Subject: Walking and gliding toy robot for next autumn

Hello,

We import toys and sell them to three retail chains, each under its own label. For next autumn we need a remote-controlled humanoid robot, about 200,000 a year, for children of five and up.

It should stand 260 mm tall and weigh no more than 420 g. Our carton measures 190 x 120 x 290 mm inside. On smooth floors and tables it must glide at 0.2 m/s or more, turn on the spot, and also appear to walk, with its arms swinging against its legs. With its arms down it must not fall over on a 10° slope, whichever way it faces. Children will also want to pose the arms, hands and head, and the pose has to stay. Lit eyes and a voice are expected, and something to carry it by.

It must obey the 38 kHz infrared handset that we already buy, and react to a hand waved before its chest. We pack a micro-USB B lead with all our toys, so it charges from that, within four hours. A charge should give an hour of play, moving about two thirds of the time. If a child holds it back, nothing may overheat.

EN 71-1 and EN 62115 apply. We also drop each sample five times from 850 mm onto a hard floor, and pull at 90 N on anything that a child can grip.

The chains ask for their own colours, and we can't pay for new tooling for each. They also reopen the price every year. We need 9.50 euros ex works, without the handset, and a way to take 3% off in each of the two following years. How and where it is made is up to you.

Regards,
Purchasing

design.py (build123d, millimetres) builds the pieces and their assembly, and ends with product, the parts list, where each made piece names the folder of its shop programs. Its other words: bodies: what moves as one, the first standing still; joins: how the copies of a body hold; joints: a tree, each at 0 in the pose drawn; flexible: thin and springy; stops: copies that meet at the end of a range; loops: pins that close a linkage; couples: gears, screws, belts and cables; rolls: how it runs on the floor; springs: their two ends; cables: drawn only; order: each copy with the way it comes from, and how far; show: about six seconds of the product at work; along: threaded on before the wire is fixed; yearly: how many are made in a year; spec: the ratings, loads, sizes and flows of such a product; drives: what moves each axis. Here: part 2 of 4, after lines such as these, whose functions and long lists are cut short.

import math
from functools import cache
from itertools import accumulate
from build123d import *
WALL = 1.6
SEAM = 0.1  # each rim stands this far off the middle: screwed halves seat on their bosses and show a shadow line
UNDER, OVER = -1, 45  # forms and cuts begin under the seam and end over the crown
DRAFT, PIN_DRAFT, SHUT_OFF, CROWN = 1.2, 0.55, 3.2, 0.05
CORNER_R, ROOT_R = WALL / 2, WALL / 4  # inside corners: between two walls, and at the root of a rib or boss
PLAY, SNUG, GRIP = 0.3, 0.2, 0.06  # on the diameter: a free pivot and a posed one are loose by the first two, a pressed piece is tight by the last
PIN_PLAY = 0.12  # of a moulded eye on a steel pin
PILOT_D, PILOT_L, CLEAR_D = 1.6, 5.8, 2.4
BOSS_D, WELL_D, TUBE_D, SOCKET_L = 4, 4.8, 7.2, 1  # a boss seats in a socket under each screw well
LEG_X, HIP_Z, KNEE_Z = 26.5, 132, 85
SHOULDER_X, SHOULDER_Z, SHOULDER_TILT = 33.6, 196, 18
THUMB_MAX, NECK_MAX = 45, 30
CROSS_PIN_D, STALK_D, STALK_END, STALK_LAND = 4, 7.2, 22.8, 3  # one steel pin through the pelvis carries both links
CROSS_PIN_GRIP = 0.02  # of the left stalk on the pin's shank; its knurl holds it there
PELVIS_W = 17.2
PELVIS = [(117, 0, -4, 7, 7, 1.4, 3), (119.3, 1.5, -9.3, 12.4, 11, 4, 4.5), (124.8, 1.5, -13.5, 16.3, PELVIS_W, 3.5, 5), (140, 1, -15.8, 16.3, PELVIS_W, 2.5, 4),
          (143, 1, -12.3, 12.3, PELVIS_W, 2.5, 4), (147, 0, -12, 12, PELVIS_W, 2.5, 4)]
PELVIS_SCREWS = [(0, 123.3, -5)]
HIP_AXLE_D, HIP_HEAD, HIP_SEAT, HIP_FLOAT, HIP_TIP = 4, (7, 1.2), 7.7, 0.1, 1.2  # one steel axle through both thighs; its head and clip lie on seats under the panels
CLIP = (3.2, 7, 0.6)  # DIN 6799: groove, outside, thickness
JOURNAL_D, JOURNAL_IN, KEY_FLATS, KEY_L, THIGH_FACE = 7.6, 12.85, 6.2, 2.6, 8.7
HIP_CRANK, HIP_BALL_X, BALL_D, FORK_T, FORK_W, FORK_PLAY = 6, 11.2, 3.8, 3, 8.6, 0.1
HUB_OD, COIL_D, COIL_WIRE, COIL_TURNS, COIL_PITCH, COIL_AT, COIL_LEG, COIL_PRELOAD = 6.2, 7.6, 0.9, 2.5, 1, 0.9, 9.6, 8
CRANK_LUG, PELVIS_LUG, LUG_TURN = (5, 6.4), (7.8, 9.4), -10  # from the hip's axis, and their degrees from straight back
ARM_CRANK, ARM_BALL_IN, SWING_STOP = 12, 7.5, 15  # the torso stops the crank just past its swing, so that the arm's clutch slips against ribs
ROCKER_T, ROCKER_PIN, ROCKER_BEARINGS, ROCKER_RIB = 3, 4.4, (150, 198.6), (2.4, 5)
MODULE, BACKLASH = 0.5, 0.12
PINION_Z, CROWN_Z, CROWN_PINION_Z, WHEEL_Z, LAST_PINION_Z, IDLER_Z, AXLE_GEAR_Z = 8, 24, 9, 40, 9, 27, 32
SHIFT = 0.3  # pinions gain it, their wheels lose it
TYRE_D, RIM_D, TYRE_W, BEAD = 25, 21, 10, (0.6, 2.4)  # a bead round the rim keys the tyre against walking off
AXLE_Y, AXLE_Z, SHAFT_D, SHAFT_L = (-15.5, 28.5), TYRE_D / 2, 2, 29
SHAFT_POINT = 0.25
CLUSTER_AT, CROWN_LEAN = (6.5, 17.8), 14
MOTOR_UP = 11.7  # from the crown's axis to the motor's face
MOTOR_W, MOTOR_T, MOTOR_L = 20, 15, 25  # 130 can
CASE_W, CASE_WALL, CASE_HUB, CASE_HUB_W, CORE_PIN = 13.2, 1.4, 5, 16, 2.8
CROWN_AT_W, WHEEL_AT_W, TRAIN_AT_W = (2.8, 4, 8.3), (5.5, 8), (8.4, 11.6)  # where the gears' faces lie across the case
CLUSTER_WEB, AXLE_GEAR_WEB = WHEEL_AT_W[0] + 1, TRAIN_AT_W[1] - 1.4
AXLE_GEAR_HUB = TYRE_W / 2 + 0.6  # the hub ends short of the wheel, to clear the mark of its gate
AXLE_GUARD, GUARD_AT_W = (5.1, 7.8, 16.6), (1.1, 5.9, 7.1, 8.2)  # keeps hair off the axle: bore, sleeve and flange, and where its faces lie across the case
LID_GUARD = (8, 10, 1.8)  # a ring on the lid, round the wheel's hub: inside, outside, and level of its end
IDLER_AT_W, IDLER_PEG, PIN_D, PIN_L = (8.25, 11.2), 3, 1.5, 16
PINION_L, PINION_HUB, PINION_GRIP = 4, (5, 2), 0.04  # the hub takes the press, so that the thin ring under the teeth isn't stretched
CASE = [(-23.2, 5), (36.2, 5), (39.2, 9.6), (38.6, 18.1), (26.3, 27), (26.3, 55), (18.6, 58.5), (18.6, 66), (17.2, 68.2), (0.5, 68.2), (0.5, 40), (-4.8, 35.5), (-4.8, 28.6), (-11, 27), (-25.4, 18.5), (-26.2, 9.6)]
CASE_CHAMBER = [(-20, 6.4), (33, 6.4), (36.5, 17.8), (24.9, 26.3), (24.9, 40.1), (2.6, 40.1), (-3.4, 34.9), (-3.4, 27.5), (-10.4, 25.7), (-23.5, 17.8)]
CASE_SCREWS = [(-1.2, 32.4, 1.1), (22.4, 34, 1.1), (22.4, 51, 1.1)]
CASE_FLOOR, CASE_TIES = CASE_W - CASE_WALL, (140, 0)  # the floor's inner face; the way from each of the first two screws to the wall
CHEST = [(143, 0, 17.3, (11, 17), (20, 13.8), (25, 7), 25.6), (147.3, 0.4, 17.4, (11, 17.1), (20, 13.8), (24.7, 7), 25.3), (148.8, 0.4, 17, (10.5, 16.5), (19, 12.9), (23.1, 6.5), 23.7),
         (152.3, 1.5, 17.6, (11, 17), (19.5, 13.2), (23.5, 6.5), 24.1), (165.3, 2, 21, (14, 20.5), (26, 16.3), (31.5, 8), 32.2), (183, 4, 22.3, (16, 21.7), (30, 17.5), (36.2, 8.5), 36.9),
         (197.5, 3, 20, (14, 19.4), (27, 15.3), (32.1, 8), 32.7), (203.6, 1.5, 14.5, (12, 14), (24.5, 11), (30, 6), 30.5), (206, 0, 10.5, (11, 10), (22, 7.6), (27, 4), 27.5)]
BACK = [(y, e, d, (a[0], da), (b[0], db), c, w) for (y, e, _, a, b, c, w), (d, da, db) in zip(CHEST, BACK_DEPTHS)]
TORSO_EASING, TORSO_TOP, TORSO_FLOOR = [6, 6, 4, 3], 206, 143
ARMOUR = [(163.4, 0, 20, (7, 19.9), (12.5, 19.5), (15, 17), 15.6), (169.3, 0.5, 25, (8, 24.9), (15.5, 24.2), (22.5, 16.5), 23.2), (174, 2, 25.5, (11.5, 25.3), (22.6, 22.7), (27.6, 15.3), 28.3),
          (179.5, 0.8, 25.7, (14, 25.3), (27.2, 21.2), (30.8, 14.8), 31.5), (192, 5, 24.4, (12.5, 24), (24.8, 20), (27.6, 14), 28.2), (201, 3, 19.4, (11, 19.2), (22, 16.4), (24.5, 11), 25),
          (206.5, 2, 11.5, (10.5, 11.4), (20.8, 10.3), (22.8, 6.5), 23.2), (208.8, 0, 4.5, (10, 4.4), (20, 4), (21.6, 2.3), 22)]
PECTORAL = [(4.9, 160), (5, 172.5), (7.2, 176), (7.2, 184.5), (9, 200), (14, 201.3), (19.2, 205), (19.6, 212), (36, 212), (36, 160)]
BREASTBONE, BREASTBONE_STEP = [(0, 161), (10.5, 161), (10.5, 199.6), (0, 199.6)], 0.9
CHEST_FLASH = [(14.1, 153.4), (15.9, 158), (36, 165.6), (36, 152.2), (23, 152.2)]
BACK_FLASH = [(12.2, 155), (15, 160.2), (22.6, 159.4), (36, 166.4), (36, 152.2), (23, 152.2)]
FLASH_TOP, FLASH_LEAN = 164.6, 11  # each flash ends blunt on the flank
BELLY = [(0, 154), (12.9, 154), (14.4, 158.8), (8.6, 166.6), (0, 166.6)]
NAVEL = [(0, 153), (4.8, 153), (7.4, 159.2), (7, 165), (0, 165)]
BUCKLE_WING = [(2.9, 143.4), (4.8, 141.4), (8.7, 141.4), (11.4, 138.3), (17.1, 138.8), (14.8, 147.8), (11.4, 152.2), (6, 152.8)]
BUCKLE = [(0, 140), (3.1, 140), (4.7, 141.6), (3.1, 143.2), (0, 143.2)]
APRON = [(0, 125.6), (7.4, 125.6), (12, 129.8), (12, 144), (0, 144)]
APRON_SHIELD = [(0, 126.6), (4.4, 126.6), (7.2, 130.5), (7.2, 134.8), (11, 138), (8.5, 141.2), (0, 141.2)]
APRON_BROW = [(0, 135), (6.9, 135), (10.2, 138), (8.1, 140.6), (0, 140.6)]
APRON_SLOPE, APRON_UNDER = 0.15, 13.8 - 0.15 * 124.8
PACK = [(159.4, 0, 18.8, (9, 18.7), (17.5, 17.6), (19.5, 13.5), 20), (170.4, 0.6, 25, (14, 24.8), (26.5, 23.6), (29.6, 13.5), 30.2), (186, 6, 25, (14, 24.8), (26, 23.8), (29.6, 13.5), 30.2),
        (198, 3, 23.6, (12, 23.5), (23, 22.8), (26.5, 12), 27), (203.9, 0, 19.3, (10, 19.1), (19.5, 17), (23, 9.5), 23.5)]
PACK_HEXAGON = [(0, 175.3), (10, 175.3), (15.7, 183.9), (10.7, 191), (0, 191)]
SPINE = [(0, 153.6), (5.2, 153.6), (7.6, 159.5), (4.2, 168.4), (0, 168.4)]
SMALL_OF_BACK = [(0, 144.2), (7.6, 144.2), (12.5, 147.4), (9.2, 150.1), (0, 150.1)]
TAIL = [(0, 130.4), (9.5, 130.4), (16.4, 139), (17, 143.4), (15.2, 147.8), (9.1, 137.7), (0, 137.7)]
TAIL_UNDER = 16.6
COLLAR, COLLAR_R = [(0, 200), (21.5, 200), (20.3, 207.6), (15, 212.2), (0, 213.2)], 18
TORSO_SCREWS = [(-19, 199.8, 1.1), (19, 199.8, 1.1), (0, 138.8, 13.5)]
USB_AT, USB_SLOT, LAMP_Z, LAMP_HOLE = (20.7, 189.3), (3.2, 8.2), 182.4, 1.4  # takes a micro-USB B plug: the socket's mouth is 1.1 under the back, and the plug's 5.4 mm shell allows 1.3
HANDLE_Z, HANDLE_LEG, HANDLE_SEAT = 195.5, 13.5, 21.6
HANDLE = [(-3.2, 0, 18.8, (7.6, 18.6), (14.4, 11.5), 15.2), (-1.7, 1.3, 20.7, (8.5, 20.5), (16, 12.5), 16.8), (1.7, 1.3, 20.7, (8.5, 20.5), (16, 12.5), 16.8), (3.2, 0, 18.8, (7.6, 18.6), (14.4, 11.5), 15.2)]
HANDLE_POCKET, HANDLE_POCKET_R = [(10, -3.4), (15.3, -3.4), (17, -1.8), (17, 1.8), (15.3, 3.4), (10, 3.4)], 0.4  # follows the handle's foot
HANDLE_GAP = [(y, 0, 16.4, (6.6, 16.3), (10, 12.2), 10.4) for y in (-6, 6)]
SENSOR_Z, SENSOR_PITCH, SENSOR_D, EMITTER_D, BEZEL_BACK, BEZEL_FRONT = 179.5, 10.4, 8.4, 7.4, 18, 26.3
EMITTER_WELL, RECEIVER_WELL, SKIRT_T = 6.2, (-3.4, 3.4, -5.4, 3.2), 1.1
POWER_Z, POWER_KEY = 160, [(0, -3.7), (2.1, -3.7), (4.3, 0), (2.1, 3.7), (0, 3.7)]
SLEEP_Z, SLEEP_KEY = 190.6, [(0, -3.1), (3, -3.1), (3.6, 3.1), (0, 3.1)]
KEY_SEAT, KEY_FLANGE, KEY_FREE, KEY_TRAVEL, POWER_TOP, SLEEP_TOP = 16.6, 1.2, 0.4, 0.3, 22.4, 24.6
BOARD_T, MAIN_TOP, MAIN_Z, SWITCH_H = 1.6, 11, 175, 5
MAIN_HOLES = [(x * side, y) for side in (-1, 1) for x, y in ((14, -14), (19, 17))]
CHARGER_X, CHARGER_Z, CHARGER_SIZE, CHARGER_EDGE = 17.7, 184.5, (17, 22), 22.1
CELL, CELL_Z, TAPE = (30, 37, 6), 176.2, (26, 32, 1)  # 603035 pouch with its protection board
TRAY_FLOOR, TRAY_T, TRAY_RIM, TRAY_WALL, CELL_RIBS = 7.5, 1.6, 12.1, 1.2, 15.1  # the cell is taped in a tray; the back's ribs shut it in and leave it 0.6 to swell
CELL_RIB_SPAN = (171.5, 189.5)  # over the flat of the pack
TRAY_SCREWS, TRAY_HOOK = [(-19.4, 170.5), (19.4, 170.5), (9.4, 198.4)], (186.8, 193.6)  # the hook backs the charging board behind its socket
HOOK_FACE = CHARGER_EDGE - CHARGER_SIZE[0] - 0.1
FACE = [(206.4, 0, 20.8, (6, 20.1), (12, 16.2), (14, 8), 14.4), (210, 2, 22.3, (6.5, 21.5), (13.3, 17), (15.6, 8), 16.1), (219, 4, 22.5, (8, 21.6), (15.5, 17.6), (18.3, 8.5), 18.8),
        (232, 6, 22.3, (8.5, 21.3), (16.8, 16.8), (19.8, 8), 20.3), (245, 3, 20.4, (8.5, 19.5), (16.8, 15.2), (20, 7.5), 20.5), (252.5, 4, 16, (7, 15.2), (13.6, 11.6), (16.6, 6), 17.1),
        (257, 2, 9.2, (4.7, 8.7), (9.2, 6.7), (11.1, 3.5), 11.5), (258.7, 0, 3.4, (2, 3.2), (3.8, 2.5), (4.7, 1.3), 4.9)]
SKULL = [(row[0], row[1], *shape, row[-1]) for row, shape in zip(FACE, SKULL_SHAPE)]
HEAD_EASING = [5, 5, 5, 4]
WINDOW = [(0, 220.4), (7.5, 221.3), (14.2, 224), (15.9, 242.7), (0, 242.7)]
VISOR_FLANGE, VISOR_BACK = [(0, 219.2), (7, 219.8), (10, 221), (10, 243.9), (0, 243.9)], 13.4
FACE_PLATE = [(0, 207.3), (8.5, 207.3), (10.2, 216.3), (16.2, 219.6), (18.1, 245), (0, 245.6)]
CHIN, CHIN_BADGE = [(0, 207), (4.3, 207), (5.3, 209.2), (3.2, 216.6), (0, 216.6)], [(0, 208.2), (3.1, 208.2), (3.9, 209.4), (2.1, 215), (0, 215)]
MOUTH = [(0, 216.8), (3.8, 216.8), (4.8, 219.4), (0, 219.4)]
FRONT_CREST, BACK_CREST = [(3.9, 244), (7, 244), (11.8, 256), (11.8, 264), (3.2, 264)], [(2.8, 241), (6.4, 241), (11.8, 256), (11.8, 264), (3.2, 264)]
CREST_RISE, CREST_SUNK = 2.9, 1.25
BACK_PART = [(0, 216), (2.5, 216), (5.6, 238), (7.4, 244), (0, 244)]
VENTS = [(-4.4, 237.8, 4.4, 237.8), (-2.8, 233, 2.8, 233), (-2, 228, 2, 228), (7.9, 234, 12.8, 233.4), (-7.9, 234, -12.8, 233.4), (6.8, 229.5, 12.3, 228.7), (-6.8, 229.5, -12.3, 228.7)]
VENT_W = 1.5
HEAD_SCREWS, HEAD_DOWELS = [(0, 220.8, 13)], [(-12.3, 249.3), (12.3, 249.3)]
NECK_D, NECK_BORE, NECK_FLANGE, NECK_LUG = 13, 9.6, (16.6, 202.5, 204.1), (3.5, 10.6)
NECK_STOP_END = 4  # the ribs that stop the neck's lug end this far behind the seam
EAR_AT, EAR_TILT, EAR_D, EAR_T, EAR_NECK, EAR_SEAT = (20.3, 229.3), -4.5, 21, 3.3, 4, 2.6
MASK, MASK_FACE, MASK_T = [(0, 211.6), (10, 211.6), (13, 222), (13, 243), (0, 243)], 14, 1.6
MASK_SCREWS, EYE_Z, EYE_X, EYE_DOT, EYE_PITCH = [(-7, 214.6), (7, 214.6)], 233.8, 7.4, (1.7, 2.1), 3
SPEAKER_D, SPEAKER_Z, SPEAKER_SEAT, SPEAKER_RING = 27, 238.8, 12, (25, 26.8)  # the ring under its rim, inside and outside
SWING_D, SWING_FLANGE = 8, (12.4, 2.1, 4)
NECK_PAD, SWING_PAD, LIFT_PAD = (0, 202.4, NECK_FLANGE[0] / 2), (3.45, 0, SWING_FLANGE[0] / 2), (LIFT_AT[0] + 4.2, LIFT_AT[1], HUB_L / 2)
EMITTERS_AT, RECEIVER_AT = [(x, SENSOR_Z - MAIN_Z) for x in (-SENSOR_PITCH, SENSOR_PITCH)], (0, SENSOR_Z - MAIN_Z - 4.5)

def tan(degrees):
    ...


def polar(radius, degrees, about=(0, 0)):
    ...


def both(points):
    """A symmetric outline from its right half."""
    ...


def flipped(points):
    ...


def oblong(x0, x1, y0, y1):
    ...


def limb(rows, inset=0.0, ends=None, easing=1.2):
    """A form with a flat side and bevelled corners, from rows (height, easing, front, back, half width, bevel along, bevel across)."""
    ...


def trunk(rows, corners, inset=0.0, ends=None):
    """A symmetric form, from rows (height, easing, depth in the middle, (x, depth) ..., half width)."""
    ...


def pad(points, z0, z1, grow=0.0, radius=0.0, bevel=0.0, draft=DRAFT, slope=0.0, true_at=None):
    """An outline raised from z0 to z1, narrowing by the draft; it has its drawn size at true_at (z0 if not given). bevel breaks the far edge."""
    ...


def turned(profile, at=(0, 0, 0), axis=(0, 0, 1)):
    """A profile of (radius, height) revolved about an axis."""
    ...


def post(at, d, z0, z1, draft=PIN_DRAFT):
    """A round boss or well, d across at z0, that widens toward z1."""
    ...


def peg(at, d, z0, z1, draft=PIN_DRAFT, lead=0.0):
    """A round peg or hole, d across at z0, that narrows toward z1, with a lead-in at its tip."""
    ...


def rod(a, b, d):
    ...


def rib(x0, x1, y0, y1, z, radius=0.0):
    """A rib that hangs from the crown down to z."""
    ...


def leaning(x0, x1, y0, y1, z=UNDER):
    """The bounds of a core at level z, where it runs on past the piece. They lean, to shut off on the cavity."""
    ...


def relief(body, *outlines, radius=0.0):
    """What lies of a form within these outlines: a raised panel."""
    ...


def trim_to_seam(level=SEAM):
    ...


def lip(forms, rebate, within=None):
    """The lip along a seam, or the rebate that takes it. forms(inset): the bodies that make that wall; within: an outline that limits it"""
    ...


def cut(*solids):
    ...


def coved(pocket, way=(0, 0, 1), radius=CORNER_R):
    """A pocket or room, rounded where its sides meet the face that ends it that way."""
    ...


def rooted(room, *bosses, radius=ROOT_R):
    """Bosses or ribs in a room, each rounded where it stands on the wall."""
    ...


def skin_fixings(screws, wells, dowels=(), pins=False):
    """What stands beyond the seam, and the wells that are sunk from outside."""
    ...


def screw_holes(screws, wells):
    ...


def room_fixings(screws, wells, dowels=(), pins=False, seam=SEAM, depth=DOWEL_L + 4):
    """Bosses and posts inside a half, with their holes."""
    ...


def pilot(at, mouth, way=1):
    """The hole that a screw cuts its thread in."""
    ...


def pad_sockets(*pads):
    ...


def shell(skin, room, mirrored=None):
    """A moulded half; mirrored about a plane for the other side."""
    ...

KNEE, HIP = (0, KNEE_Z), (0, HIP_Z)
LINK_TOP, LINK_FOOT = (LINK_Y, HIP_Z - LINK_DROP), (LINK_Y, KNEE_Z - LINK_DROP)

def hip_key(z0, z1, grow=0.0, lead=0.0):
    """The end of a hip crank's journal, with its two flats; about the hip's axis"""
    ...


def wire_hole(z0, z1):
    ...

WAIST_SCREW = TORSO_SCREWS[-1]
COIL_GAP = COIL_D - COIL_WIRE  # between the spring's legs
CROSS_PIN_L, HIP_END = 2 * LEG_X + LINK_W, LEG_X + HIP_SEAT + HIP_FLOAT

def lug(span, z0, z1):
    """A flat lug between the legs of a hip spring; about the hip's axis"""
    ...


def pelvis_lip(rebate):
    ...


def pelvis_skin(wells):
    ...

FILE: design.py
@cache
def pelvis_room(wells):
    with BuildPart() as room:
        add(limb(PELVIS, WALL, (WALL, -1.5)) & leaning(-25, 25, 110, PELVIS[-1][0] + 1.2))
        cut(post(HIP, JOURNAL_D + 3.2, JOURNAL_IN, OVER), post(LINK_TOP, STALK_D, 11, OVER), Pos(*HIP) * lug(PELVIS_LUG, PELVIS_W, 0.3))
        room_fixings(PELVIS_SCREWS, wells)
        # The cross pin lies on a land at each stalk's end: its knurl is pressed into the left one, and it is the dowel of the right one
        bore, land = CROSS_PIN_D + (GRIP if wells else -CROSS_PIN_GRIP), STALK_END - STALK_LAND
        add([post(LINK_TOP, CROSS_PIN_D + 0.4, land, 10, DRAFT), peg(LINK_TOP, bore, land, STALK_END + 1, 0)])
        add([peg(HIP, JOURNAL_D + SNUG, JOURNAL_IN - 0.5, PELVIS_W + 1), wire_hole(10, PELVIS_W + 1)])
        add([seam_bore((-18, WAIST_SCREW[1]), (-9, WAIST_SCREW[1]), BOSS_D + 0.8), seam_bore((10, WAIST_SCREW[1]), (18.5, WAIST_SCREW[1]), TUBE_D + 0.3)])
        if wells:
            add(pelvis_lip(True))
    return room.part


def make_pelvis_left():
    return shell(pelvis_skin(False), pelvis_room(False))


def make_pelvis_right():
    return shell(pelvis_skin(True), pelvis_room(True), Plane.XY)


@cache
def hip_crank():
    """Runs in the pelvis, round the hip axle, and is keyed to the thigh; its fork takes a ball of the rocker.
    The hubs of both cranks meet in the middle, so that each backs the other. z runs outward from there"""
    back, face, gap = HIP_BALL_X - FORK_T / 2, LEG_X - THIGH_FACE, (BALL_D + FORK_PLAY) / 2
    with BuildPart() as crank:
        with BuildSketch(Plane.XY.offset(back)):
            Circle(JOURNAL_D / 2 + 0.9)
            Rectangle(FORK_W, HIP_CRANK + 2.2, align=(Align.CENTER, Align.MIN))
            Rectangle(CRANK_LUG[1] + 0.1, COIL_GAP + 0.3, rotation=LUG_TURN, align=(Align.MIN, Align.CENTER))
            Polygon(*both([(0, HIP_CRANK - 2.15), (gap - 0.9, HIP_CRANK - 2.15), (gap, HIP_CRANK - 1.3), (gap, HIP_CRANK + 0.5), (gap + 0.9, HIP_CRANK + 3), (0, HIP_CRANK + 3)]), align=None, mode=Mode.SUBTRACT)
        extrude(amount=FORK_T)
        add([peg((0, 0), JOURNAL_D, back + FORK_T, face), hip_key(face, face + KEY_L, lead=0.3), post((0, 0), HUB_OD, SEAM, back), lug(CRANK_LUG, back, 0.3)])
        cut(post((0, 0), HIP_AXLE_D + PIN_PLAY, face + KEY_L + 1, -1, 0.5))
    return crank.part


def make_left_hip_crank():
    return hip_crank()


def make_right_hip_crank():
    with BuildPart() as crank:
        add(hip_crank())
        mirror(about=Plane.XY, mode=Mode.REPLACE)
    return crank.part


def make_hip_spring():
    """Two and a half turns of music wire, with legs along +x; z is the hip's axis"""
    coil = Edge.make_helix(COIL_PITCH, COIL_TURNS * COIL_PITCH, COIL_D / 2).rotate(Axis.Z, 90)
    with BuildPart() as spring:
        with BuildLine() as wire:
            add(coil)
            for end in (coil @ 0, coil @ 1):
                Line(end, end + Vector(COIL_LEG, 0, 0))
        with BuildSketch(Plane(wire.wire() @ 0, z_dir=wire.wire() % 0)):
            Circle(COIL_WIRE / 2)
        sweep(path=wire.wire())
    return spring.part


def hip_axle_profile(grooved=True):
    """(radius, place along the axle), from the clip's end to the head."""
    r, (head, high), (groove, _, wide), tip = HIP_AXLE_D / 2, HIP_HEAD, CLIP, -HIP_END - CLIP[2] - HIP_TIP
    neck = [(r, -HIP_END - wide - 0.04), (groove / 2, -HIP_END - wide - 0.04), (groove / 2, -HIP_END), (r, -HIP_END)]
    return [(0, tip), (r - 0.4, tip), (r, tip + 0.4), *neck * grooved, (r, HIP_END), (head / 2, HIP_END), (head / 2, HIP_END + high - 0.4), (head / 2 - 0.4, HIP_END + high), (0, HIP_END + high)]


def make_hip_axle():
    with BuildPart() as axle:
        with BuildSketch(Plane.XZ):
            Polygon(*hip_axle_profile(), align=None)
        revolve(axis=Axis.Z)
    return axle.part


def make_cross_pin():
    with BuildPart() as pin:
        Cylinder(CROSS_PIN_D / 2, CROSS_PIN_L)
        chamfer(pin.edges().filter_by(GeomType.CIRCLE), 2 * SHAFT_POINT)
    return pin.part


def swing_point(out, up):
    """A point of the left shoulder's frame, as (x, z) of the robot."""
    return polar(up, SHOULDER_TILT + 90, polar(out, SHOULDER_TILT, (SHOULDER_X, SHOULDER_Z)))


HIP_BALL, ARM_BALL = (HIP_BALL_X, HIP_Z + HIP_CRANK), swing_point(-ARM_BALL_IN, -ARM_CRANK)


def make_rocker():
    """Turns about the upright axis: one leg ahead sends the other back, and each arm against its leg.
    If both legs are forced the same way, its stem bows until they reach their stops"""
    low, high = ROCKER_BEARINGS
    with BuildPart() as rocker:
        with BuildSketch():
            Polygon(*both([(0, 144.5), (4.2, 144.5), (4.6, HIP_BALL[1] - 1.8), (8, HIP_BALL[1] - 1.8), (8, 146), (5.5, low - 1.2), (0, low - 1.2)]), align=None)
            Polygon(*both([(0, low + 1), (4, low + 1), (4, 171), (ARM_BALL[0] - 5.5, ARM_BALL[1] - 1.8), (ARM_BALL[0] - 5.5, ARM_BALL[1] + 1.8), (4, 188), (3.5, high - 1.3), (0, high - 1.3)]), align=None)
            for hand in (1, -1):
                Polygon(*[(hand * 3, 175.5), (hand * 15, 183), (hand * 3, 184)][::hand], align=None, mode=Mode.SUBTRACT)
        extrude(amount=ROCKER_T / 2, both=True)
        add([rod((0, low - 2, 0), (0, low + 2, 0), ROCKER_PIN), rod((0, high - 2, 0), (0, high + 1.3, 0), ROCKER_PIN)])
        add([pad(oblong(-ROCKER_RIB[0] / 2, ROCKER_RIB[0] / 2, low + 1.5, 187), 0, way * ROCKER_RIB[1] / 2, radius=0.6) for way in (1, -1)])
        for (x, y), neck in ((HIP_BALL, 4), (ARM_BALL, 6.5)):
            for hand in (1, -1):
                add([rod((hand * (x - neck), y, 0), (hand * x, y, 0), 2.7), Pos(hand * x, y) * Rot(0, 90, 0) * Solid.make_sphere(BALL_D / 2, angle1=-55, angle2=55)])
    return rocker.part


def crank_bore(reach=ARM_BALL_IN + FORK_T):
    end = SWING_FLANGE[2] - WALL
    return turned([(0, -reach), (2.1 + (end + reach) * tan(1), -reach), (2.1, end), (0, end)], axis=(1, 0, 0))


def make_shoulder_crank():
    """Runs in the torso's side; the pod turns on its outer end, against a friction pad. x is its axis, and the fork points along -z"""
    (flange, inner, outer), back, r = SWING_FLANGE, -ARM_BALL_IN - FORK_T / 2, SWING_D / 2
    with BuildPart() as crank:
        add(turned([(0, back), (r + 1.1, back), (r + 1.2, back + FORK_T), (r, back + FORK_T + 0.05), (r, inner), (flange / 2, inner + 0.05), (flange / 2, outer - 0.05), (0, outer)], axis=(1, 0, 0)))
        add(pad(oblong(back + 0.02, back + FORK_T - 0.02, -FORK_W / 2, FORK_W / 2), 0, -ARM_CRANK - 3, draft=PIN_DRAFT, bevel=0.4))
        cut(pad(oblong(back - 1, back + FORK_T + 1, -(BALL_D + FORK_PLAY) / 2, (BALL_D + FORK_PLAY) / 2), -ARM_CRANK + 3, -ARM_CRANK - 4, draft=-PIN_DRAFT))
        cut(crank_bore())
    return crank.part


# ---------------------------------------------------------------- Gearbox

def centres(*teeth, shift=0.0):
    return MODULE * (sum(teeth) / 2 + shift)


def idler_at(axle):
    """Where an idler meshes with both the last pinion and the gear of that axle."""
    near, far, span = centres(LAST_PINION_Z, IDLER_Z, shift=SHIFT), centres(IDLER_Z, AXLE_GEAR_Z, shift=-SHIFT), math.dist(CLUSTER_AT, (axle, AXLE_Z))
    rise = math.degrees(math.acos((near ** 2 + span ** 2 - far ** 2) / (2 * near * span)))
    return polar(near, bearing(CLUSTER_AT, (axle, AXLE_Z)) + math.copysign(rise, axle), CLUSTER_AT)


def bearing(a, b):
    return math.degrees(math.atan2(b[1] - a[1], b[0] - a[0]))


def meshed(at, teeth, driver_at, driver_teeth, driver_turn):
    """How far a gear is turned so that its gaps take the driver's teeth."""
    line = bearing(driver_at, at)
    return line + 180 + 180 / teeth + (line - driver_turn) * driver_teeth / teeth


CROWN_AT = polar(centres(CROWN_PINION_Z, WHEEL_Z), 90 - CROWN_LEAN, CLUSTER_AT)
IDLERS_AT = [idler_at(y) for y in AXLE_Y]
MOTOR_AT = (CROWN_AT[0], CROWN_AT[1] + MOTOR_UP)
RATIO = CROWN_Z / PINION_Z * WHEEL_Z / CROWN_PINION_Z * AXLE_GEAR_Z / LAST_PINION_Z


def involute(teeth, shift=0.0):
    """The face of a 20 degree spur gear, with a tooth on +x."""
    pitch = MODULE * teeth / 2
    base, tip, root = pitch * math.cos(math.radians(20)), pitch + MODULE * (min(1, 0.55 + teeth / 28) + shift), pitch - MODULE * (1.25 - shift)

    def half(r):
        angle = math.acos(min(base / r, 1))
        return math.degrees((MODULE * (math.pi / 2 + 2 * shift * tan(20)) - BACKLASH / 2) / (2 * pitch) + tan(20) - math.radians(20) - math.tan(angle) + angle)
    start, edges = max(base, root), []
    for k in range(teeth):
        mid, onward = k * 360 / teeth, (k + 1) * 360 / teeth
        for hand in (-1, 1):
            edges.append(Edge.make_three_point_arc(*(polar(r, mid + hand * half(r)) for r in (start, (start + tip) / 2, tip))))
            if start > root:
                edges.append(Edge.make_line(polar(root, mid + hand * half(start)), polar(start, mid + hand * half(start))))
        edges += [Edge.make_line(polar(tip, mid - half(tip)), polar(tip, mid + half(tip))), Edge.make_line(polar(root, mid + half(start)), polar(root, onward - half(start)))]
    return Face(Wire(edges))


def teeth_between(teeth, shift, z0, z1):
    extrude(Pos(0, 0, z0) * involute(teeth, shift), amount=z1 - z0, dir=(0, 0, 1))


def bore(d, z0, z1):
    """A plain bore with a lead-in at both mouths."""
    cut(turned([(0, z0), (d / 2 + 0.25, z0), (d / 2, z0 + 0.3), (d / 2, z1 - 0.3), (d / 2 + 0.25, z1), (0, z1)]))


def make_motor_pinion():
    with BuildPart() as gear:
        teeth_between(PINION_Z, SHIFT, 0, PINION_L)
        add(peg((0, 0), PINION_HUB[0], 0, -PINION_HUB[1], DRAFT))
        tight = (SHAFT_D - PINION_GRIP) / 2
        cut(turned([(0, -PINION_HUB[1]), (tight + 0.3, -PINION_HUB[1]), (tight, 0.3 - PINION_HUB[1]), (tight, -0.2), (SHAFT_D / 2, 0), (SHAFT_D / 2, PINION_L), (0, PINION_L)]))
    return gear.part


def make_crown_gear():
    floor, back, end = CROWN_AT_W
    line = MODULE * (PINION_Z / 2 + SHIFT)
    tooth = Solid.make_loft([Wire.make_polygon([(r, -foot, floor + 0.1), (r, foot, floor + 0.1), (r, tip, line - 0.45), (r, -tip, line - 0.45)]) for r, foot, tip in ((5.7, 0.48, 0.19), (7.1, 0.7, 0.11))])
    with BuildPart() as gear:
        add(turned([(0, floor), (7.25, floor), (7.25, back), (0, back)]))
        with PolarLocations(0, CROWN_Z):
            add(tooth)
        teeth_between(CROWN_PINION_Z, SHIFT, back, end)
        cut(peg((0, 0), PIN_D + PIN_PLAY, floor - 1, end + 1, 0))
    return gear.part


def make_cluster_gear():
    with BuildPart() as gear:
        teeth_between(WHEEL_Z, -SHIFT, *WHEEL_AT_W)
        cut(turned([(2.7, WHEEL_AT_W[0] - 0.1), (7.8, WHEEL_AT_W[0] - 0.1), (7.6, CLUSTER_WEB), (2.9, CLUSTER_WEB)]))
        teeth_between(LAST_PINION_Z, SHIFT, WHEEL_AT_W[1], TRAIN_AT_W[1])
        cut(peg((0, 0), PIN_D + PIN_PLAY, 0, CASE_W, 0))
    return gear.part


def make_idler():
    with BuildPart() as gear:
        teeth_between(IDLER_Z, 0, *IDLER_AT_W)
        bore(IDLER_PEG + PIN_PLAY, *IDLER_AT_W)
    return gear.part


def make_axle_gear():
    low, high = TRAIN_AT_W
    with BuildPart() as gear:
        teeth_between(AXLE_GEAR_Z, -SHIFT, low, high)
        cut(turned([(2.4, high + 0.1), (5.9, high + 0.1), (5.7, AXLE_GEAR_WEB), (2.6, AXLE_GEAR_WEB)]))
        add(post((0, 0), 4.8, AXLE_GEAR_HUB, low, 1))
        bore(SHAFT_D - GRIP, AXLE_GEAR_HUB, high)
    return gear.part


def make_axle_guard():
    """Rides loose on the axle gear's hub and reaches over the wheel's, so that hair can't wind round the axle between them."""
    (hole, sleeve, flange), (low, near, far, high) = AXLE_GUARD, GUARD_AT_W
    with BuildPart() as guard:
        add(turned([(0, low), (sleeve / 2 - 0.1, low), (sleeve / 2, near), (flange / 2 - 0.05, near), (flange / 2, far), (sleeve / 2, far), (sleeve / 2 - 0.05, high), (0, high)]))
        bore(hole, low, high)
    return guard.part


def bead(r):
    high, wide = BEAD
    return [(r, wide / 2), (r + high, wide / 2 - 0.3)]


def make_wheel():
    r, w = RIM_D / 2, TYRE_W / 2
    half = [(2.3, w), (2.4, WALL / 2), (r - WALL, WALL / 2), (r - 1.5, w), (r - 0.3, w), (r - 0.05, w - 0.4), *bead(r)]
    with BuildPart() as wheel:
        with BuildSketch(Plane.XZ) as section:
            Polygon((0, w), *half, *((x, -y) for x, y in reversed(half)), (0, -w), align=None)
            fillet([corner for corner in section.vertices() if abs(corner.Y) == WALL / 2], CORNER_R)
        revolve(axis=Axis.Z)
        bore(SHAFT_D - GRIP, -w, w)
    return wheel.part


def make_tyre():
    """Drawn 3% smaller inside than the rim that it is stretched over."""
    inside = RIM_D / 2 - 0.3
    with BuildPart() as tyre:
        Cylinder(TYRE_D / 2, TYRE_W - 0.4)
        fillet(tyre.edges().filter_by(GeomType.CIRCLE), 0.9)
        Hole(inside)
        cut(turned([(0, BEAD[1] / 2), *bead(inside), *((r, -z) for r, z in reversed(bead(inside))), (0, -BEAD[1] / 2)]))
    return tyre.part


def make_axle():
    with BuildPart() as axle:
        Cylinder(SHAFT_D / 2, SHAFT_L)
        chamfer(axle.edges().filter_by(GeomType.CIRCLE), SHAFT_POINT)
    return axle.part


PINS = [(CROWN_AT, CROWN_AT_W[0] - 0.15, CROWN_AT_W[2] + 0.15, 12), (CLUSTER_AT, WHEEL_AT_W[0] - 0.15, TRAIN_AT_W[1] + 0.15, 14)]  # place, the gear's two thrust faces, the outer end of the pin, which is shut in between two blind holes


def case_lip(rebate):
    return lip(lambda inset: [pad(CASE, UNDER, 2, 0.15 - inset, 0.8)], rebate)


@cache
def case_skin(geared):
    with BuildPart() as skin:
        add(pad(CASE, SEAM, CASE_W, radius=1.5, bevel=0.6, draft=PIN_DRAFT))
        add([peg((y, AXLE_Z), CASE_HUB, CASE_W - 1, CASE_HUB_W, lead=0.4) for y in AXLE_Y])
        add([peg(CLUSTER_AT, CASE_HUB, CASE_W - 1, 15.3)] if geared else [post(at, 3.8, -near, 1, DRAFT) for at, near, _, _ in PINS])
        if geared:
            add(case_lip(False))
        else:  # the screws' bosses are cored out from behind, down to a floor under their pilots
            cut(*(post(s, CORE_PIN, PILOT_L - s[2] + 1.2, OVER) for s in CASE_SCREWS))
        skin_fixings(CASE_SCREWS, geared)
    return skin.part


def lid_boss(screw, turn):
    """The foot of a boss in the lid, drawn out to the wall that lies that way."""
    return pad(stroke(*screw[:2], *polar(4, turn, screw), BOSS_D + 0.4), UNDER - 1, OVER, radius=BOSS_D / 2 - 0.1, draft=-PIN_DRAFT)

@cache
def gear_chamber(geared):
    """The room of the gears, rounded at its floor and where two screws stand against its wall."""
    chamber = pad(CASE_CHAMBER, UNDER, CASE_FLOOR, radius=1.2, draft=PIN_DRAFT)
    with BuildPart() as room:
        add(chamber)
        cut(*(post(s, TUBE_D, UNDER - 1, OVER) if geared else lid_boss(s, turn) for s, turn in zip(CASE_SCREWS, CASE_TIES)))
        fillet([edge for edge in room.edges(Select.NEW) if edge.bounding_box().size.Z > CASE_FLOOR / 2], CORNER_R)
        add([peg((y, AXLE_Z), 18.3, UNDER, CASE_FLOOR, DRAFT) for y in AXLE_Y])
        add([pad(oblong(y - 6.2, y + 6.2, 3, 8), UNDER, CASE_FLOOR, draft=SHUT_OFF, true_at=CASE_FLOOR) for y in AXLE_Y])
        fillet(room.faces().sort_by(Axis.Z)[-1].edges(), CASE_WALL / 2)
        add(split(chamber, Plane.XY.offset(SEAM), Keep.BOTTOM, Mode.PRIVATE))  # the bosses end at the seam
    return room.part


@cache
def case_room(geared):
    x, face = MOTOR_AT
    side, (top_x, top_y, _) = x + MOTOR_T / 2, CASE_SCREWS[-1]
    with BuildPart() as room:
        add(gear_chamber(geared))
        add(coved(pad(oblong(side + 2.6, 24.9, face, top_y - (TUBE_D if geared else BOSS_D) / 2 - 0.2), UNDER, CASE_FLOOR, radius=1, draft=PIN_DRAFT), radius=CASE_WALL / 2))
        add([peg((y, AXLE_Z), TYRE_D + 1.9, UNDER, TYRE_W / 2 + 0.8, SHUT_OFF) for y in AXLE_Y])
        # The can lies on a keel, clear of the rounded floor; the seat's upright corners stay square, as the can's are
        add(coved(pad(oblong(x - MOTOR_T / 2, side, face, face + MOTOR_L), UNDER, CASE_FLOOR, 0.1, draft=PIN_DRAFT, true_at=MOTOR_W / 2), radius=CASE_WALL / 2))
        rooted(room, rib(x - 0.6, x + 0.6, face + 2, face + MOTOR_L - 2, MOTOR_W / 2 + 0.1, ROOT_R))
        add([rod((x, face - 2.5, 0), (x, face + 1, 0), 6.2), pad(oblong(x - 5.5, x + 5.5, face + MOTOR_L - 1, face + MOTOR_L + 3), UNDER, 8.3, draft=SHUT_OFF, true_at=4)])
        if geared:
            add(screw_holes(CASE_SCREWS, True))
            rooted(room, post(CROWN_AT, 4.4, PINS[0][2], OVER))
            cut(*(post(at, IDLER_PEG, TRAIN_AT_W[0] - 0.1, OVER, 0) for at in IDLERS_AT), *(post(at, 5, TRAIN_AT_W[1] - 0.25, OVER) for at in IDLERS_AT))
            add([peg(at, PIN_D, far - 0.5, end + 0.1, 0) for at, _, far, end in PINS])
        else:
            room_fixings(CASE_SCREWS, False)
            rooted(room, *(post(at, 3.8, -near, OVER, DRAFT) for at, near, _, _ in PINS), *(post((y, AXLE_Z), 4.8, TYRE_W / 2 + 0.2, OVER, DRAFT) for y in AXLE_Y))
            cut(*(post((y, AXLE_Z), LID_GUARD[1], LID_GUARD[2], OVER) - peg((y, AXLE_Z), LID_GUARD[0], LID_GUARD[2], OVER) for y in AXLE_Y))
            add([post(at, PIN_D + 0.04, PIN_L - end + 0.3, -near - 0.5, 0.7) for at, near, _, end in PINS])
            add([*case_lip(True), coved(peg((top_x - 1.8, top_y + 3.6), CORE_PIN, UNDER, CASE_FLOOR))])  # the pin cores out the corner over the top screw
        add([post((y, AXLE_Z), SHAFT_D + PIN_PLAY, SHAFT_L / 2 + 0.25, 4) for y in AXLE_Y])
    return room.part


def make_gearbox_case():
    return shell(case_skin(True), case_room(True))


def make_gearbox_lid():
    return shell(case_skin(False), case_room(False), Plane.XY)


# ---------------------------------------------------------------- Torso

def raised(outline, y):
    return [(x, level + y) for x, level in both(outline)]


def shoulder_ribs():
    """The rib behind each shoulder, which takes the thrust of its crank, and the two webs that tie it to the side"""
    channel = [(-5.75, -6.5), (-0.8, -6.5), (-0.8, -5.2), (-4.5, -5.2), (-4.5, 5.2), (-0.8, 5.2), (-0.8, 6.5), (-5.75, 6.5)]
    outline = [swing_point(out, up) for out, up in channel]
    return [pad(points, SEAM, OVER, draft=-PIN_DRAFT, true_at=5) for points in (outline, flipped(outline))]


def swing_stops():
    """The ribs that the shoulder cranks' forks meet, ahead in the chest and behind in the back"""
    reach, angle = ARM_CRANK - 1, math.radians(SWING_STOP)
    outline = [swing_point(out, up) for out, up in oblong(-ARM_BALL_IN - FORK_T / 2 - 0.5, -ARM_BALL_IN + FORK_T / 2 + 2.4, -reach, WALL - reach)]
    return [pad(points, reach * math.tan(angle) + (FORK_W / 2 - 0.1) / math.cos(angle), OVER, draft=-PIN_DRAFT) for points in (outline, flipped(outline))]


def seam_bore(a, b, d):
    """A bore along the seam, as the core forms it: its ends lean, to shut off."""
    return rod((*a, 0), (*b, 0), d) & pad(stroke(*a, *b, d + 2, 0), UNDER, d, draft=SHUT_OFF, true_at=UNDER - 0.5)


def half_bearing(a, b, d):
    """A bore along the seam, its mouth flared so that the shell finds what lies there"""
    return [seam_bore(a, b, d), pad(stroke(*a, *b, d + 0.4, 0), UNDER, 1, draft=20, true_at=SEAM)]


def torso_lip(rebate):
    return lip(lambda inset: [trunk(CHEST, TORSO_EASING, inset)], rebate, oblong(-45, 45, TORSO_FLOOR + 5.3, 210))


def torso_bearings(room):
    """What both halves have at the seam: bearings for rocker, shoulder cranks and neck"""
    rooted(room, *(rib(-3.2, 3.2, z - 0.8, z + 0.8, SEAM, ROOT_R) for z in ROCKER_BEARINGS))
    cut(*shoulder_ribs(), *swing_stops())
    add([way for z in ROCKER_BEARINGS for way in half_bearing((0, z - 2), (0, z + 2), ROCKER_PIN + SNUG)])
    (x0, y0), (x1, y1) = swing_point(-7, 0), swing_point(1.5, 0)
    add([way for hand in (1, -1) for way in half_bearing((hand * x0, y0), (hand * x1, y1), SWING_D + PLAY)])
    add(seam_bore((0, TORSO_TOP - 3), (0, TORSO_TOP + 1), NECK_D + SNUG))


def under_waist(block):
    """The core in the seat of the pelvis, with the block under the apron or the tail plate. Both share their sides, which lean to shut off."""
    seat = pad(oblong(-24, 24, TORSO_FLOOR - 1, TORSO_FLOOR + 4.5), UNDER, 12.6, draft=PIN_DRAFT, true_at=12)
    return (block + seat) & pad(oblong(-PELVIS_W, PELVIS_W, 120, 150), -12, 30, 0.15, draft=SHUT_OFF, true_at=11)


def flashes(rows, outline):
    """The raised panel on each side of the waist."""
    return relief(trunk(rows, TORSO_EASING, -0.7, (1, 1)) & pad(oblong(-45, 45, TORSO_FLOOR, FLASH_TOP), UNDER - 1, 30, draft=FLASH_LEAN, true_at=0), outline, flipped(outline))


def key_hole(outline, z):
    return pad(raised(outline, z), KEY_SEAT - 1, 28, 0.25, draft=PIN_DRAFT, true_at=24)


def bezel_tubes(grow, z0, z1):
    return [peg((x, SENSOR_Z), (EMITTER_D if x else SENSOR_D) + 2 * grow + 0.15, z0, z1) for x in (-SENSOR_PITCH, 0, SENSOR_PITCH)]


@cache
def chest_skin():
    with BuildPart() as skin:
        add(trunk(CHEST, TORSO_EASING))
        add([*flashes(CHEST, CHEST_FLASH), *relief(trunk(CHEST, TORSO_EASING, -0.7, (1, 1)), both(BELLY))])
        add(relief(trunk(ARMOUR, [5, 6, 0.8, 0.8], BREASTBONE_STEP, (0.5, 5)), both(BREASTBONE)))
        add(relief(trunk(ARMOUR, [5, 6, 0.8, 0.8]), PECTORAL, flipped(PECTORAL)))
        add([pad(both(NAVEL), 10, 20.9, bevel=0.8), pad(oblong(-3.2, 3.2, 144, 153.5), 10, 18.5, bevel=0.5), *(pad(wing, UNDER, 19.9, bevel=1.6) for wing in (BUCKLE_WING, flipped(BUCKLE_WING)))])
        add(pad(both(APRON), -24, APRON_UNDER + 1.7, slope=APRON_SLOPE, bevel=0.5, true_at=APRON_UNDER))
        add([pad(both(APRON_SHIELD), APRON_UNDER + 1, APRON_UNDER + 2.6, slope=APRON_SLOPE, bevel=0.6), pad(both(BUCKLE), 15, 20.2, bevel=0.4, true_at=19)])
        add(pad(both(APRON_BROW), APRON_UNDER + 2, APRON_UNDER + 3, slope=APRON_SLOPE, bevel=0.3))
        cut(post((0, SENSOR_Z), SENSOR_D + 2.4, 24.1, 28, 40), pad(oblong(-3, 3, 195.4, 198.2), 20.3, 26, draft=-10))
        trim_to_seam()
        add(torso_lip(False))
        skin_fixings(TORSO_SCREWS, False)
    return skin.part


@cache
def chest_room():
    with BuildPart() as room:
        add([coved(trunk(CHEST, TORSO_EASING, WALL), (0, -1, 0)), trunk(ARMOUR, [5, 6, 0.8, 0.8], 2.5, (4.5, 12))])
        torso_bearings(room)
        add(under_waist(pad(oblong(-24, 24, 115, TORSO_FLOOR - 0.03), -26, APRON_UNDER, draft=SHUT_OFF, slope=APRON_SLOPE, true_at=APRON_UNDER)))
        add(pad(raised(POWER_KEY, POWER_Z), 13, KEY_SEAT + KEY_FREE, 1.7, true_at=KEY_SEAT))  # room for the key's flange
        # Sleeves for the keys, a seat for the bezel and bosses for the main board
        cut(*(pad(raised(key, z), KEY_SEAT + KEY_FREE, OVER, 1.5, draft=-PIN_DRAFT) for key, z in ((POWER_KEY, POWER_Z), (SLEEP_KEY, SLEEP_Z))), *(post((x, MAIN_Z + y), 4.4, MAIN_TOP, OVER) for x, y in MAIN_HOLES))
        cut(*(post((x, SENSOR_Z), EMITTER_D + 2.8, BEZEL_BACK + 1.5, OVER) for x in (-SENSOR_PITCH, SENSOR_PITCH)), rib(-SENSOR_PITCH, SENSOR_PITCH, SENSOR_Z - 5.6, SENSOR_Z + 5.6, 21.6))
        add([key_hole(POWER_KEY, POWER_Z), key_hole(SLEEP_KEY, SLEEP_Z), *bezel_tubes(0.1, BEZEL_BACK, 28), pad(oblong(-SENSOR_PITCH, SENSOR_PITCH, SENSOR_Z - 1.1, SENSOR_Z + 1.1), BEZEL_BACK, 28, draft=PIN_DRAFT)])
        add([pilot((x, MAIN_Z + y), MAIN_TOP) for x, y in MAIN_HOLES])
        cut(rib(-2.2, 2.2, ROCKER_BEARINGS[1], NECK_PAD[1], NECK_PAD[2] + 0.9))
        pad_sockets(NECK_PAD)
        room_fixings(TORSO_SCREWS, False)
    return room.part


def make_torso_front():
    return shell(chest_skin(), chest_room())


def stroke(x0, y0, x1, y1, width, ends=1):
    """A narrow outline round the line between two points; it runs past them by half its width, times ends."""
    way = bearing((x0, y0), (x1, y1))
    return [polar(width / 2, way + turn, polar(hand * ends * width / 2, way, at)) for at, hand, turns in (((x0, y0), -1, (90, -90)), ((x1, y1), 1, (-90, 90))) for turn in turns]


def handle_foot(hand):
    return oblong(hand * HANDLE_LEG - 3.5, hand * HANDLE_LEG + 3.5, HANDLE_Z - 3.4, HANDLE_Z + 3.4)


@cache
def back_skin():
    with BuildPart() as skin:
        add(trunk(BACK, TORSO_EASING))
        add(trunk(PACK, [6, 6, 1.5, 1.5]))
        flanks = skin.edges(Select.NEW).filter_by_position(Axis.Y, PACK[0][0] + 0.6, PACK[-1][0] - 0.6).filter_by_position(Axis.Z, 1, OVER)
        fillet(flanks, CORNER_R)
        add(flashes(BACK, BACK_FLASH))
        add(relief(turned([(0, 199), (COLLAR_R + 3.4, 199), (COLLAR_R + 1.7, 214), (0, 214)], axis=(0, 1, 0)), both(COLLAR), radius=4))
        add([pad(both(TAIL), UNDER, 19.3, bevel=0.9, true_at=17), pad(oblong(-11.5, 11.5, 135, 144), UNDER, 18.1)])
        cut(pad(both(PACK_HEXAGON), 24.1, 27, draft=-20), pad(both(SPINE), -12.2, -4, slope=0.19, draft=-8), pad(both(SMALL_OF_BACK), 16.8, 20, draft=-20))
        cut(*(pad(stroke(hand * (6.6 + 1.6 * k), 181.4 - 1.9 * k, hand * (10.2 + 1.6 * k), 187 - 2.2 * k, 1), 23.6, 25, draft=-10) for hand in (1, -1) for k in range(3)))
        cut(*(pad([(hand * x, HANDLE_Z + y) for x, y in HANDLE_POCKET], HANDLE_SEAT, 28, radius=HANDLE_POCKET_R, draft=-DRAFT) for hand in (1, -1)))
        trim_to_seam()
        skin_fixings(TORSO_SCREWS, True)
    return skin.part


@cache
def back_room():
    half, reach = NECK_LUG
    stop = reach * math.sin(math.radians(NECK_MAX)) + half * math.cos(math.radians(NECK_MAX))
    with BuildPart() as room:
        add([coved(trunk(BACK, TORSO_EASING, WALL), (0, -1, 0)), coved(trunk(PACK, [6, 6, 1.5, 1.5], 2.2, (4.5, 2.2)), (0, -1, 0))])
        # Ribs behind the cell, and bosses for its tray
        rooted(room, *(rib(x - 0.5, x + 0.5, *CELL_RIB_SPAN, CELL_RIBS, ROOT_R) for x in (-12, -6, 0, 6, 12)), *(post(at, BOSS_D + 0.4, TRAY_FLOOR, OVER) for at in TRAY_SCREWS))
        torso_bearings(room)
        cut(pad(both(SPINE), -13.7, 10, 1.5, slope=0.19, draft=-DRAFT), pad(both(SMALL_OF_BACK), 15.3, OVER, 1.2, draft=-DRAFT))
        add(under_waist(pad(oblong(-24, 24, 115, TORSO_FLOOR - 0.03), UNDER, TAIL_UNDER, draft=SHUT_OFF, true_at=TAIL_UNDER)))
        collar = turned([(0, TORSO_TOP - 0.15), (COLLAR_R - 0.4, TORSO_TOP + 0.15), (COLLAR_R + 0.2, 215), (0, 215)], axis=(0, 1, 0))
        add(collar.fillet(CORNER_R, collar.edges().filter_by(GeomType.CIRCLE).sort_by(Axis.Y)[:1]) & pad(oblong(-30, 30, 200, 214.9), UNDER, 30, draft=SHUT_OFF))
        # Stops for the neck, pads for the handle's screws and the charging board's rails
        cut(*(rib(hand * stop, hand * (stop + 1.6), NECK_FLANGE[1], TORSO_TOP - 1, NECK_STOP_END) for hand in (1, -1)), *(pad(handle_foot(hand), HANDLE_SEAT - WALL, OVER, 1.3, draft=-DRAFT) for hand in (1, -1)))
        ends = [CHARGER_Z + hand * CHARGER_SIZE[1] / 2 for hand in (1, -1)]
        cut(*(rib(CHARGER_X - 1.1, CHARGER_X + BOARD_T + 1.3, z - 1.2, z + 1.2, TRAY_FLOOR + 0.4) for z in ends))
        add([pilot(at, TRAY_FLOOR) for at in TRAY_SCREWS])
        add(pad(oblong(CHARGER_X, CHARGER_X + BOARD_T, min(ends), max(ends)), 3, CHARGER_EDGE, 0.1, draft=PIN_DRAFT, true_at=CHARGER_EDGE))
        add([pad(oblong(USB_AT[0] - USB_SLOT[0] / 2, USB_AT[0] + USB_SLOT[0] / 2, USB_AT[1] - USB_SLOT[1] / 2, USB_AT[1] + USB_SLOT[1] / 2), 17, 26, radius=0.7, true_at=24), peg((USB_AT[0] - 0.4, LAMP_Z), LAMP_HOLE, 17, 26, 0)])
        add(pad(oblong(CHARGER_X + 0.5, CHARGER_X + BOARD_T + 0.7, USB_AT[1] - 5.2, USB_AT[1] + 5.2), 5, CHARGER_EDGE - 0.2, draft=PIN_DRAFT, true_at=CHARGER_EDGE))  # room for the socket's tabs
        add([peg((hand * HANDLE_LEG, HANDLE_Z), CLEAR_D, 18, HANDLE_SEAT + 0.5, 0) for hand in (1, -1)])
        room_fixings(TORSO_SCREWS, True)
        add(torso_lip(True))
    return room.part


def make_torso_back():
    return shell(back_skin(), back_room(), Plane.XY)


def tray_pocket(z0, z1, grow=0.0, draft=DRAFT):
    width, length, _ = CELL
    return pad(oblong(-width / 2, width / 2, CELL_Z - length / 2, CELL_Z + length / 2), z0, z1, 0.2 + grow, 0.3 + grow, draft=draft)


@cache
def tray_body():
    """A flat floor and a rim for the cell, between it and the rocker. z runs toward the back"""
    under, side = TRAY_FLOOR - TRAY_T, CELL[0] / 2 + 0.2
    with BuildPart() as tray:
        add(tray_pocket(under, TRAY_RIM, TRAY_WALL, PIN_DRAFT))
        with BuildSketch(Plane.XY.offset(under)):
            for x, y in TRAY_SCREWS:
                root = (x, CELL_Z + CELL[1] / 2) if abs(x) < side else (math.copysign(side, x), y)
                with Locations((x, y)):
                    Circle(BOSS_D / 2 + 0.7)
                Polygon(*stroke(x, y, *root, BOSS_D + 1.4, 0), align=None)
        extrude(amount=TRAY_T)
        add([pad(oblong(side - 0.6, CHARGER_X - 0.2, *TRAY_HOOK), TRAY_FLOOR, HOOK_FACE - 2, draft=0), pad(oblong(side, CHARGER_X + BOARD_T + 0.4, *TRAY_HOOK), HOOK_FACE, HOOK_FACE - 2, draft=0)])
        cut(tray_pocket(TRAY_FLOOR, TRAY_RIM + 1, draft=-PIN_DRAFT), *(peg(at, CLEAR_D, under - 1, TRAY_FLOOR + 1, 0) for at in TRAY_SCREWS))
        cut(pad(oblong(6.5, 13.5, CELL_Z - CELL[1] / 2 - 3, CELL_Z - CELL[1] / 2 + 1), TRAY_FLOOR + 0.6, TRAY_RIM + 1, draft=-3))  # way for the cell's leads
    return tray.part


def make_cell_tray():
    with BuildPart() as tray:
        add(tray_body())
        mirror(about=Plane.XY, mode=Mode.REPLACE)
    return tray.part


@cache
def handle_skin():
    with BuildPart() as skin:
        add(trunk(HANDLE, [3, 4, 4]))
        trim_to_seam()
    return skin.part


@cache
def handle_room():
    with BuildPart() as room:
        add(trunk(HANDLE_GAP, [3, 2.5, 2.5]) & leaning(-15, 15, -5, 5))
        add([pilot((hand * HANDLE_LEG, 0), SEAM) for hand in (1, -1)])
    return room.part


def make_handle():
    return shell(handle_skin(), handle_room())


def key(outline, top):
    """A hollow key with a flange behind the chest and a stem that rests on its switch; it has room to stand off, so that no tolerance holds the switch down."""
    with BuildPart() as part:
        add([pad(both(outline), KEY_SEAT - 0.5, top, radius=0.4, bevel=0.7, draft=PIN_DRAFT, true_at=top), pad(both(outline), KEY_SEAT - KEY_FLANGE, KEY_SEAT, 1.2, 0.8, draft=0)])
        cut(pad(both(outline), KEY_SEAT - 2, top - 1.5, -1.1, draft=PIN_DRAFT, true_at=top))
        add(post((0, 0), 1.9, MAIN_TOP + SWITCH_H, top - 1))
    return part.part


def make_power_button():
    return key(POWER_KEY, POWER_TOP)


def make_sleep_button():
    return key(SLEEP_KEY, SLEEP_TOP)


def make_sensor_bezel():
    """Three black tubes keep the emitters' light off the receiver: behind the plate they run on down to the main board, and shut each part in."""
    x0, x1, y0, y1 = RECEIVER_WELL
    well, foot = oblong(x0, x1, SENSOR_Z + y0, SENSOR_Z + y1), MAIN_TOP + 0.1
    with BuildPart() as bezel:
        with BuildSketch(Plane.XY.offset(BEZEL_BACK)):
            with Locations((0, SENSOR_Z)):
                SlotCenterToCenter(2 * SENSOR_PITCH, 10.2)
            Polygon(*oblong(x0 - SKIRT_T - 0.3, x1 + SKIRT_T + 0.3, SENSOR_Z + y0 - SKIRT_T - 0.3, SENSOR_Z), align=None)
        extrude(amount=1.5)
        add([*bezel_tubes(0, BEZEL_BACK, BEZEL_FRONT), pad(oblong(-SENSOR_PITCH, SENSOR_PITCH, SENSOR_Z - 0.95, SENSOR_Z + 0.95), BEZEL_BACK, 24.6, draft=PIN_DRAFT)])
        add([pad(well, BEZEL_BACK, foot, SKIRT_T + 0.1, 1, draft=PIN_DRAFT), *(peg((x, SENSOR_Z), EMITTER_WELL + 2 * SKIRT_T + 0.2, BEZEL_BACK, foot) for x, _ in EMITTERS_AT)])
        cut(pad(well, BEZEL_BACK, MAIN_TOP, draft=-PIN_DRAFT), *(post((x, SENSOR_Z), EMITTER_WELL, BEZEL_BACK, MAIN_TOP) for x, _ in EMITTERS_AT))
        cut(*(post((x, SENSOR_Z), 5.1 if x else 5.6, BEZEL_BACK - 1, BEZEL_FRONT + 1) for x in (-SENSOR_PITCH, 0, SENSOR_PITCH)))
    return bezel.part


# ---------------------------------------------------------------- Head

def ear_axis(hand):
    return (hand * EAR_AT[0], EAR_AT[1], 0), (hand * math.cos(math.radians(EAR_TILT)), math.sin(math.radians(EAR_TILT)), 0)


def head_fittings():
    """Half of the neck, and of the seat of each ear."""
    flange, low, high = NECK_FLANGE
    add(turned([(0, low), (flange / 2, low + 0.15), (flange / 2, high - 0.05), (NECK_D / 2, high), (NECK_D / 2, 207.5), (0, 207.5)], axis=(0, 1, 0)))
    add([turned([(0, -4), (EAR_D / 2 - 0.7, -4), (EAR_D / 2 - 0.7, -0.3), (0, -0.1)], *ear_axis(hand)) for hand in (1, -1)])


def head_ways():
    add(seam_bore((0, 201), (0, 210), NECK_BORE))
    add([turned([(0, -EAR_SEAT - 3), (5.2, -EAR_SEAT - 3), (5.2, -EAR_SEAT + 0.6), (EAR_NECK / 2 + 0.05, -EAR_SEAT + 0.7), (EAR_NECK / 2 + 0.05, 0.6), (0, 0.6)], *ear_axis(hand)) for hand in (1, -1)])


def head_lip(rebate):
    return lip(lambda inset: [trunk(FACE, HEAD_EASING, inset)], rebate, both([(0, 245), (12, 245), (12, 212), (30, 212), (30, 265), (0, 265)]))


@cache
def face_skin():
    with BuildPart() as skin:
        add(trunk(FACE, HEAD_EASING))
        add(relief(trunk(FACE, HEAD_EASING, -0.7, (0.3, -0.7)), both(FACE_PLATE)))
        add(relief(Pos(0, CREST_RISE) * trunk(FACE, HEAD_EASING, CREST_SUNK), FRONT_CREST, flipped(FRONT_CREST)))
        add([pad(both(CHIN), UNDER, 24.2, bevel=1, true_at=22), pad(both(CHIN_BADGE), 23, 24.9, radius=0.6, bevel=0.3)])
        cut(pad(both(MOUTH), 22.3, 25, draft=-15), *(post((x, 211), 0.9, 24.5, 26, 20) for x in (-1.3, 1.3)))
        head_fittings()
        trim_to_seam()
        add(head_lip(False))
        skin_fixings([], False, HEAD_DOWELS, True)
    return skin.part


@cache
def face_room():
    with BuildPart() as room:
        add(trunk(FACE, HEAD_EASING, WALL))
        add(pad(both(WINDOW), 10, 27, radius=1.2, true_at=20))
        head_ways()
        cut(*(post(at, 4.4, MASK_FACE, OVER) for at in MASK_SCREWS))
        add([pilot(at, MASK_FACE) for at in MASK_SCREWS])
        room_fixings([], False, HEAD_DOWELS, True)
    return room.part


def make_head_front():
    return shell(face_skin(), face_room())


@cache
def skull_skin():
    with BuildPart() as skin:
        add(trunk(SKULL, HEAD_EASING))
        add(relief(trunk(SKULL, HEAD_EASING, -0.7, (0.3, -0.7)), both(BACK_PART)))
        add(relief(Pos(0, CREST_RISE) * trunk(SKULL, HEAD_EASING, CREST_SUNK), BACK_CREST, flipped(BACK_CREST)))
        head_fittings()
        add(pad(oblong(-NECK_LUG[0], NECK_LUG[0], NECK_FLANGE[1] + 0.25, NECK_FLANGE[2] - 0.15), 5, NECK_LUG[1], draft=PIN_DRAFT, true_at=NECK_LUG[1]))
        trim_to_seam()
        skin_fixings(HEAD_SCREWS, True)
    return skin.part

@cache
def skull_room():
    with BuildPart() as room:
        add(trunk(SKULL, HEAD_EASING, WALL))
        head_ways()
        # The speaker's rim is glued on a ring, which shuts the front of its cone off from the back; three stepped ribs centre it
        cut(post((0, SPEAKER_Z), SPEAKER_RING[1], SPEAKER_SEAT, OVER, DRAFT) - peg((0, SPEAKER_Z), SPEAKER_RING[0], SPEAKER_SEAT, OVER, DRAFT))
        add([pad(stroke(*vent, VENT_W), 12, 26, radius=0.6, draft=PIN_DRAFT, true_at=21) for vent in VENTS])
        cut(*(pad(stroke(*polar(SPEAKER_D / 2 - 1, turn, (0, SPEAKER_Z)), *polar(SPEAKER_D / 2 + 4, turn, (0, SPEAKER_Z)), 1.3), SPEAKER_SEAT - 1.8, OVER, draft=-PIN_DRAFT) for turn in (0, 90, 180)))
        add(peg((0, SPEAKER_Z), SPEAKER_D + 0.3, 5, SPEAKER_SEAT))
        room_fixings(HEAD_SCREWS, True, HEAD_DOWELS, False)
        add(head_lip(True))
    return room.part


def make_head_back():
    return shell(skull_skin(), skull_room(), Plane.XY)


@cache
def visor_skin():
    with BuildPart() as skin:
        add(trunk(FACE, HEAD_EASING, 0.1) & pad(both(WINDOW), 6, 27, -0.15, 1.1, true_at=20))
        add(trunk(FACE, HEAD_EASING, WALL + 0.04) & pad(both(VISOR_FLANGE), 5.5, 27, radius=1, true_at=20))
    return skin.part


@cache
def visor_room():
    with BuildPart() as room:
        add(trunk(FACE, HEAD_EASING, 2.85, (8, 10)))
        add(pad(oblong(-21, 21, 216, 248), UNDER - 1, VISOR_BACK, draft=4))
        add(leaning(-25, 25, 216.5, 247.5), mode=Mode.INTERSECT)
    return room.part


def make_visor():
    return shell(visor_skin(), visor_room())


def make_ear():
    """A stepped cap on a neck, with a flange that the head's halves trap; x is its axis."""
    r = EAR_D / 2
    with BuildPart() as ear:
        add(turned([(0, -EAR_SEAT - 0.9), (4.4, -EAR_SEAT - 0.8), (4.4, -EAR_SEAT + 0.5), (EAR_NECK / 2, -EAR_SEAT + 0.6), (EAR_NECK / 2, -0.05), (r, 0.1), (r, 1), (r - 2.4, 2.2), (r - 3.2, 2.3),
                    (r - 3.8, 2.8), (3.4, EAR_T - 0.2), (3, EAR_T - 0.05), (0, EAR_T)], axis=(1, 0, 0)))
    return ear.part
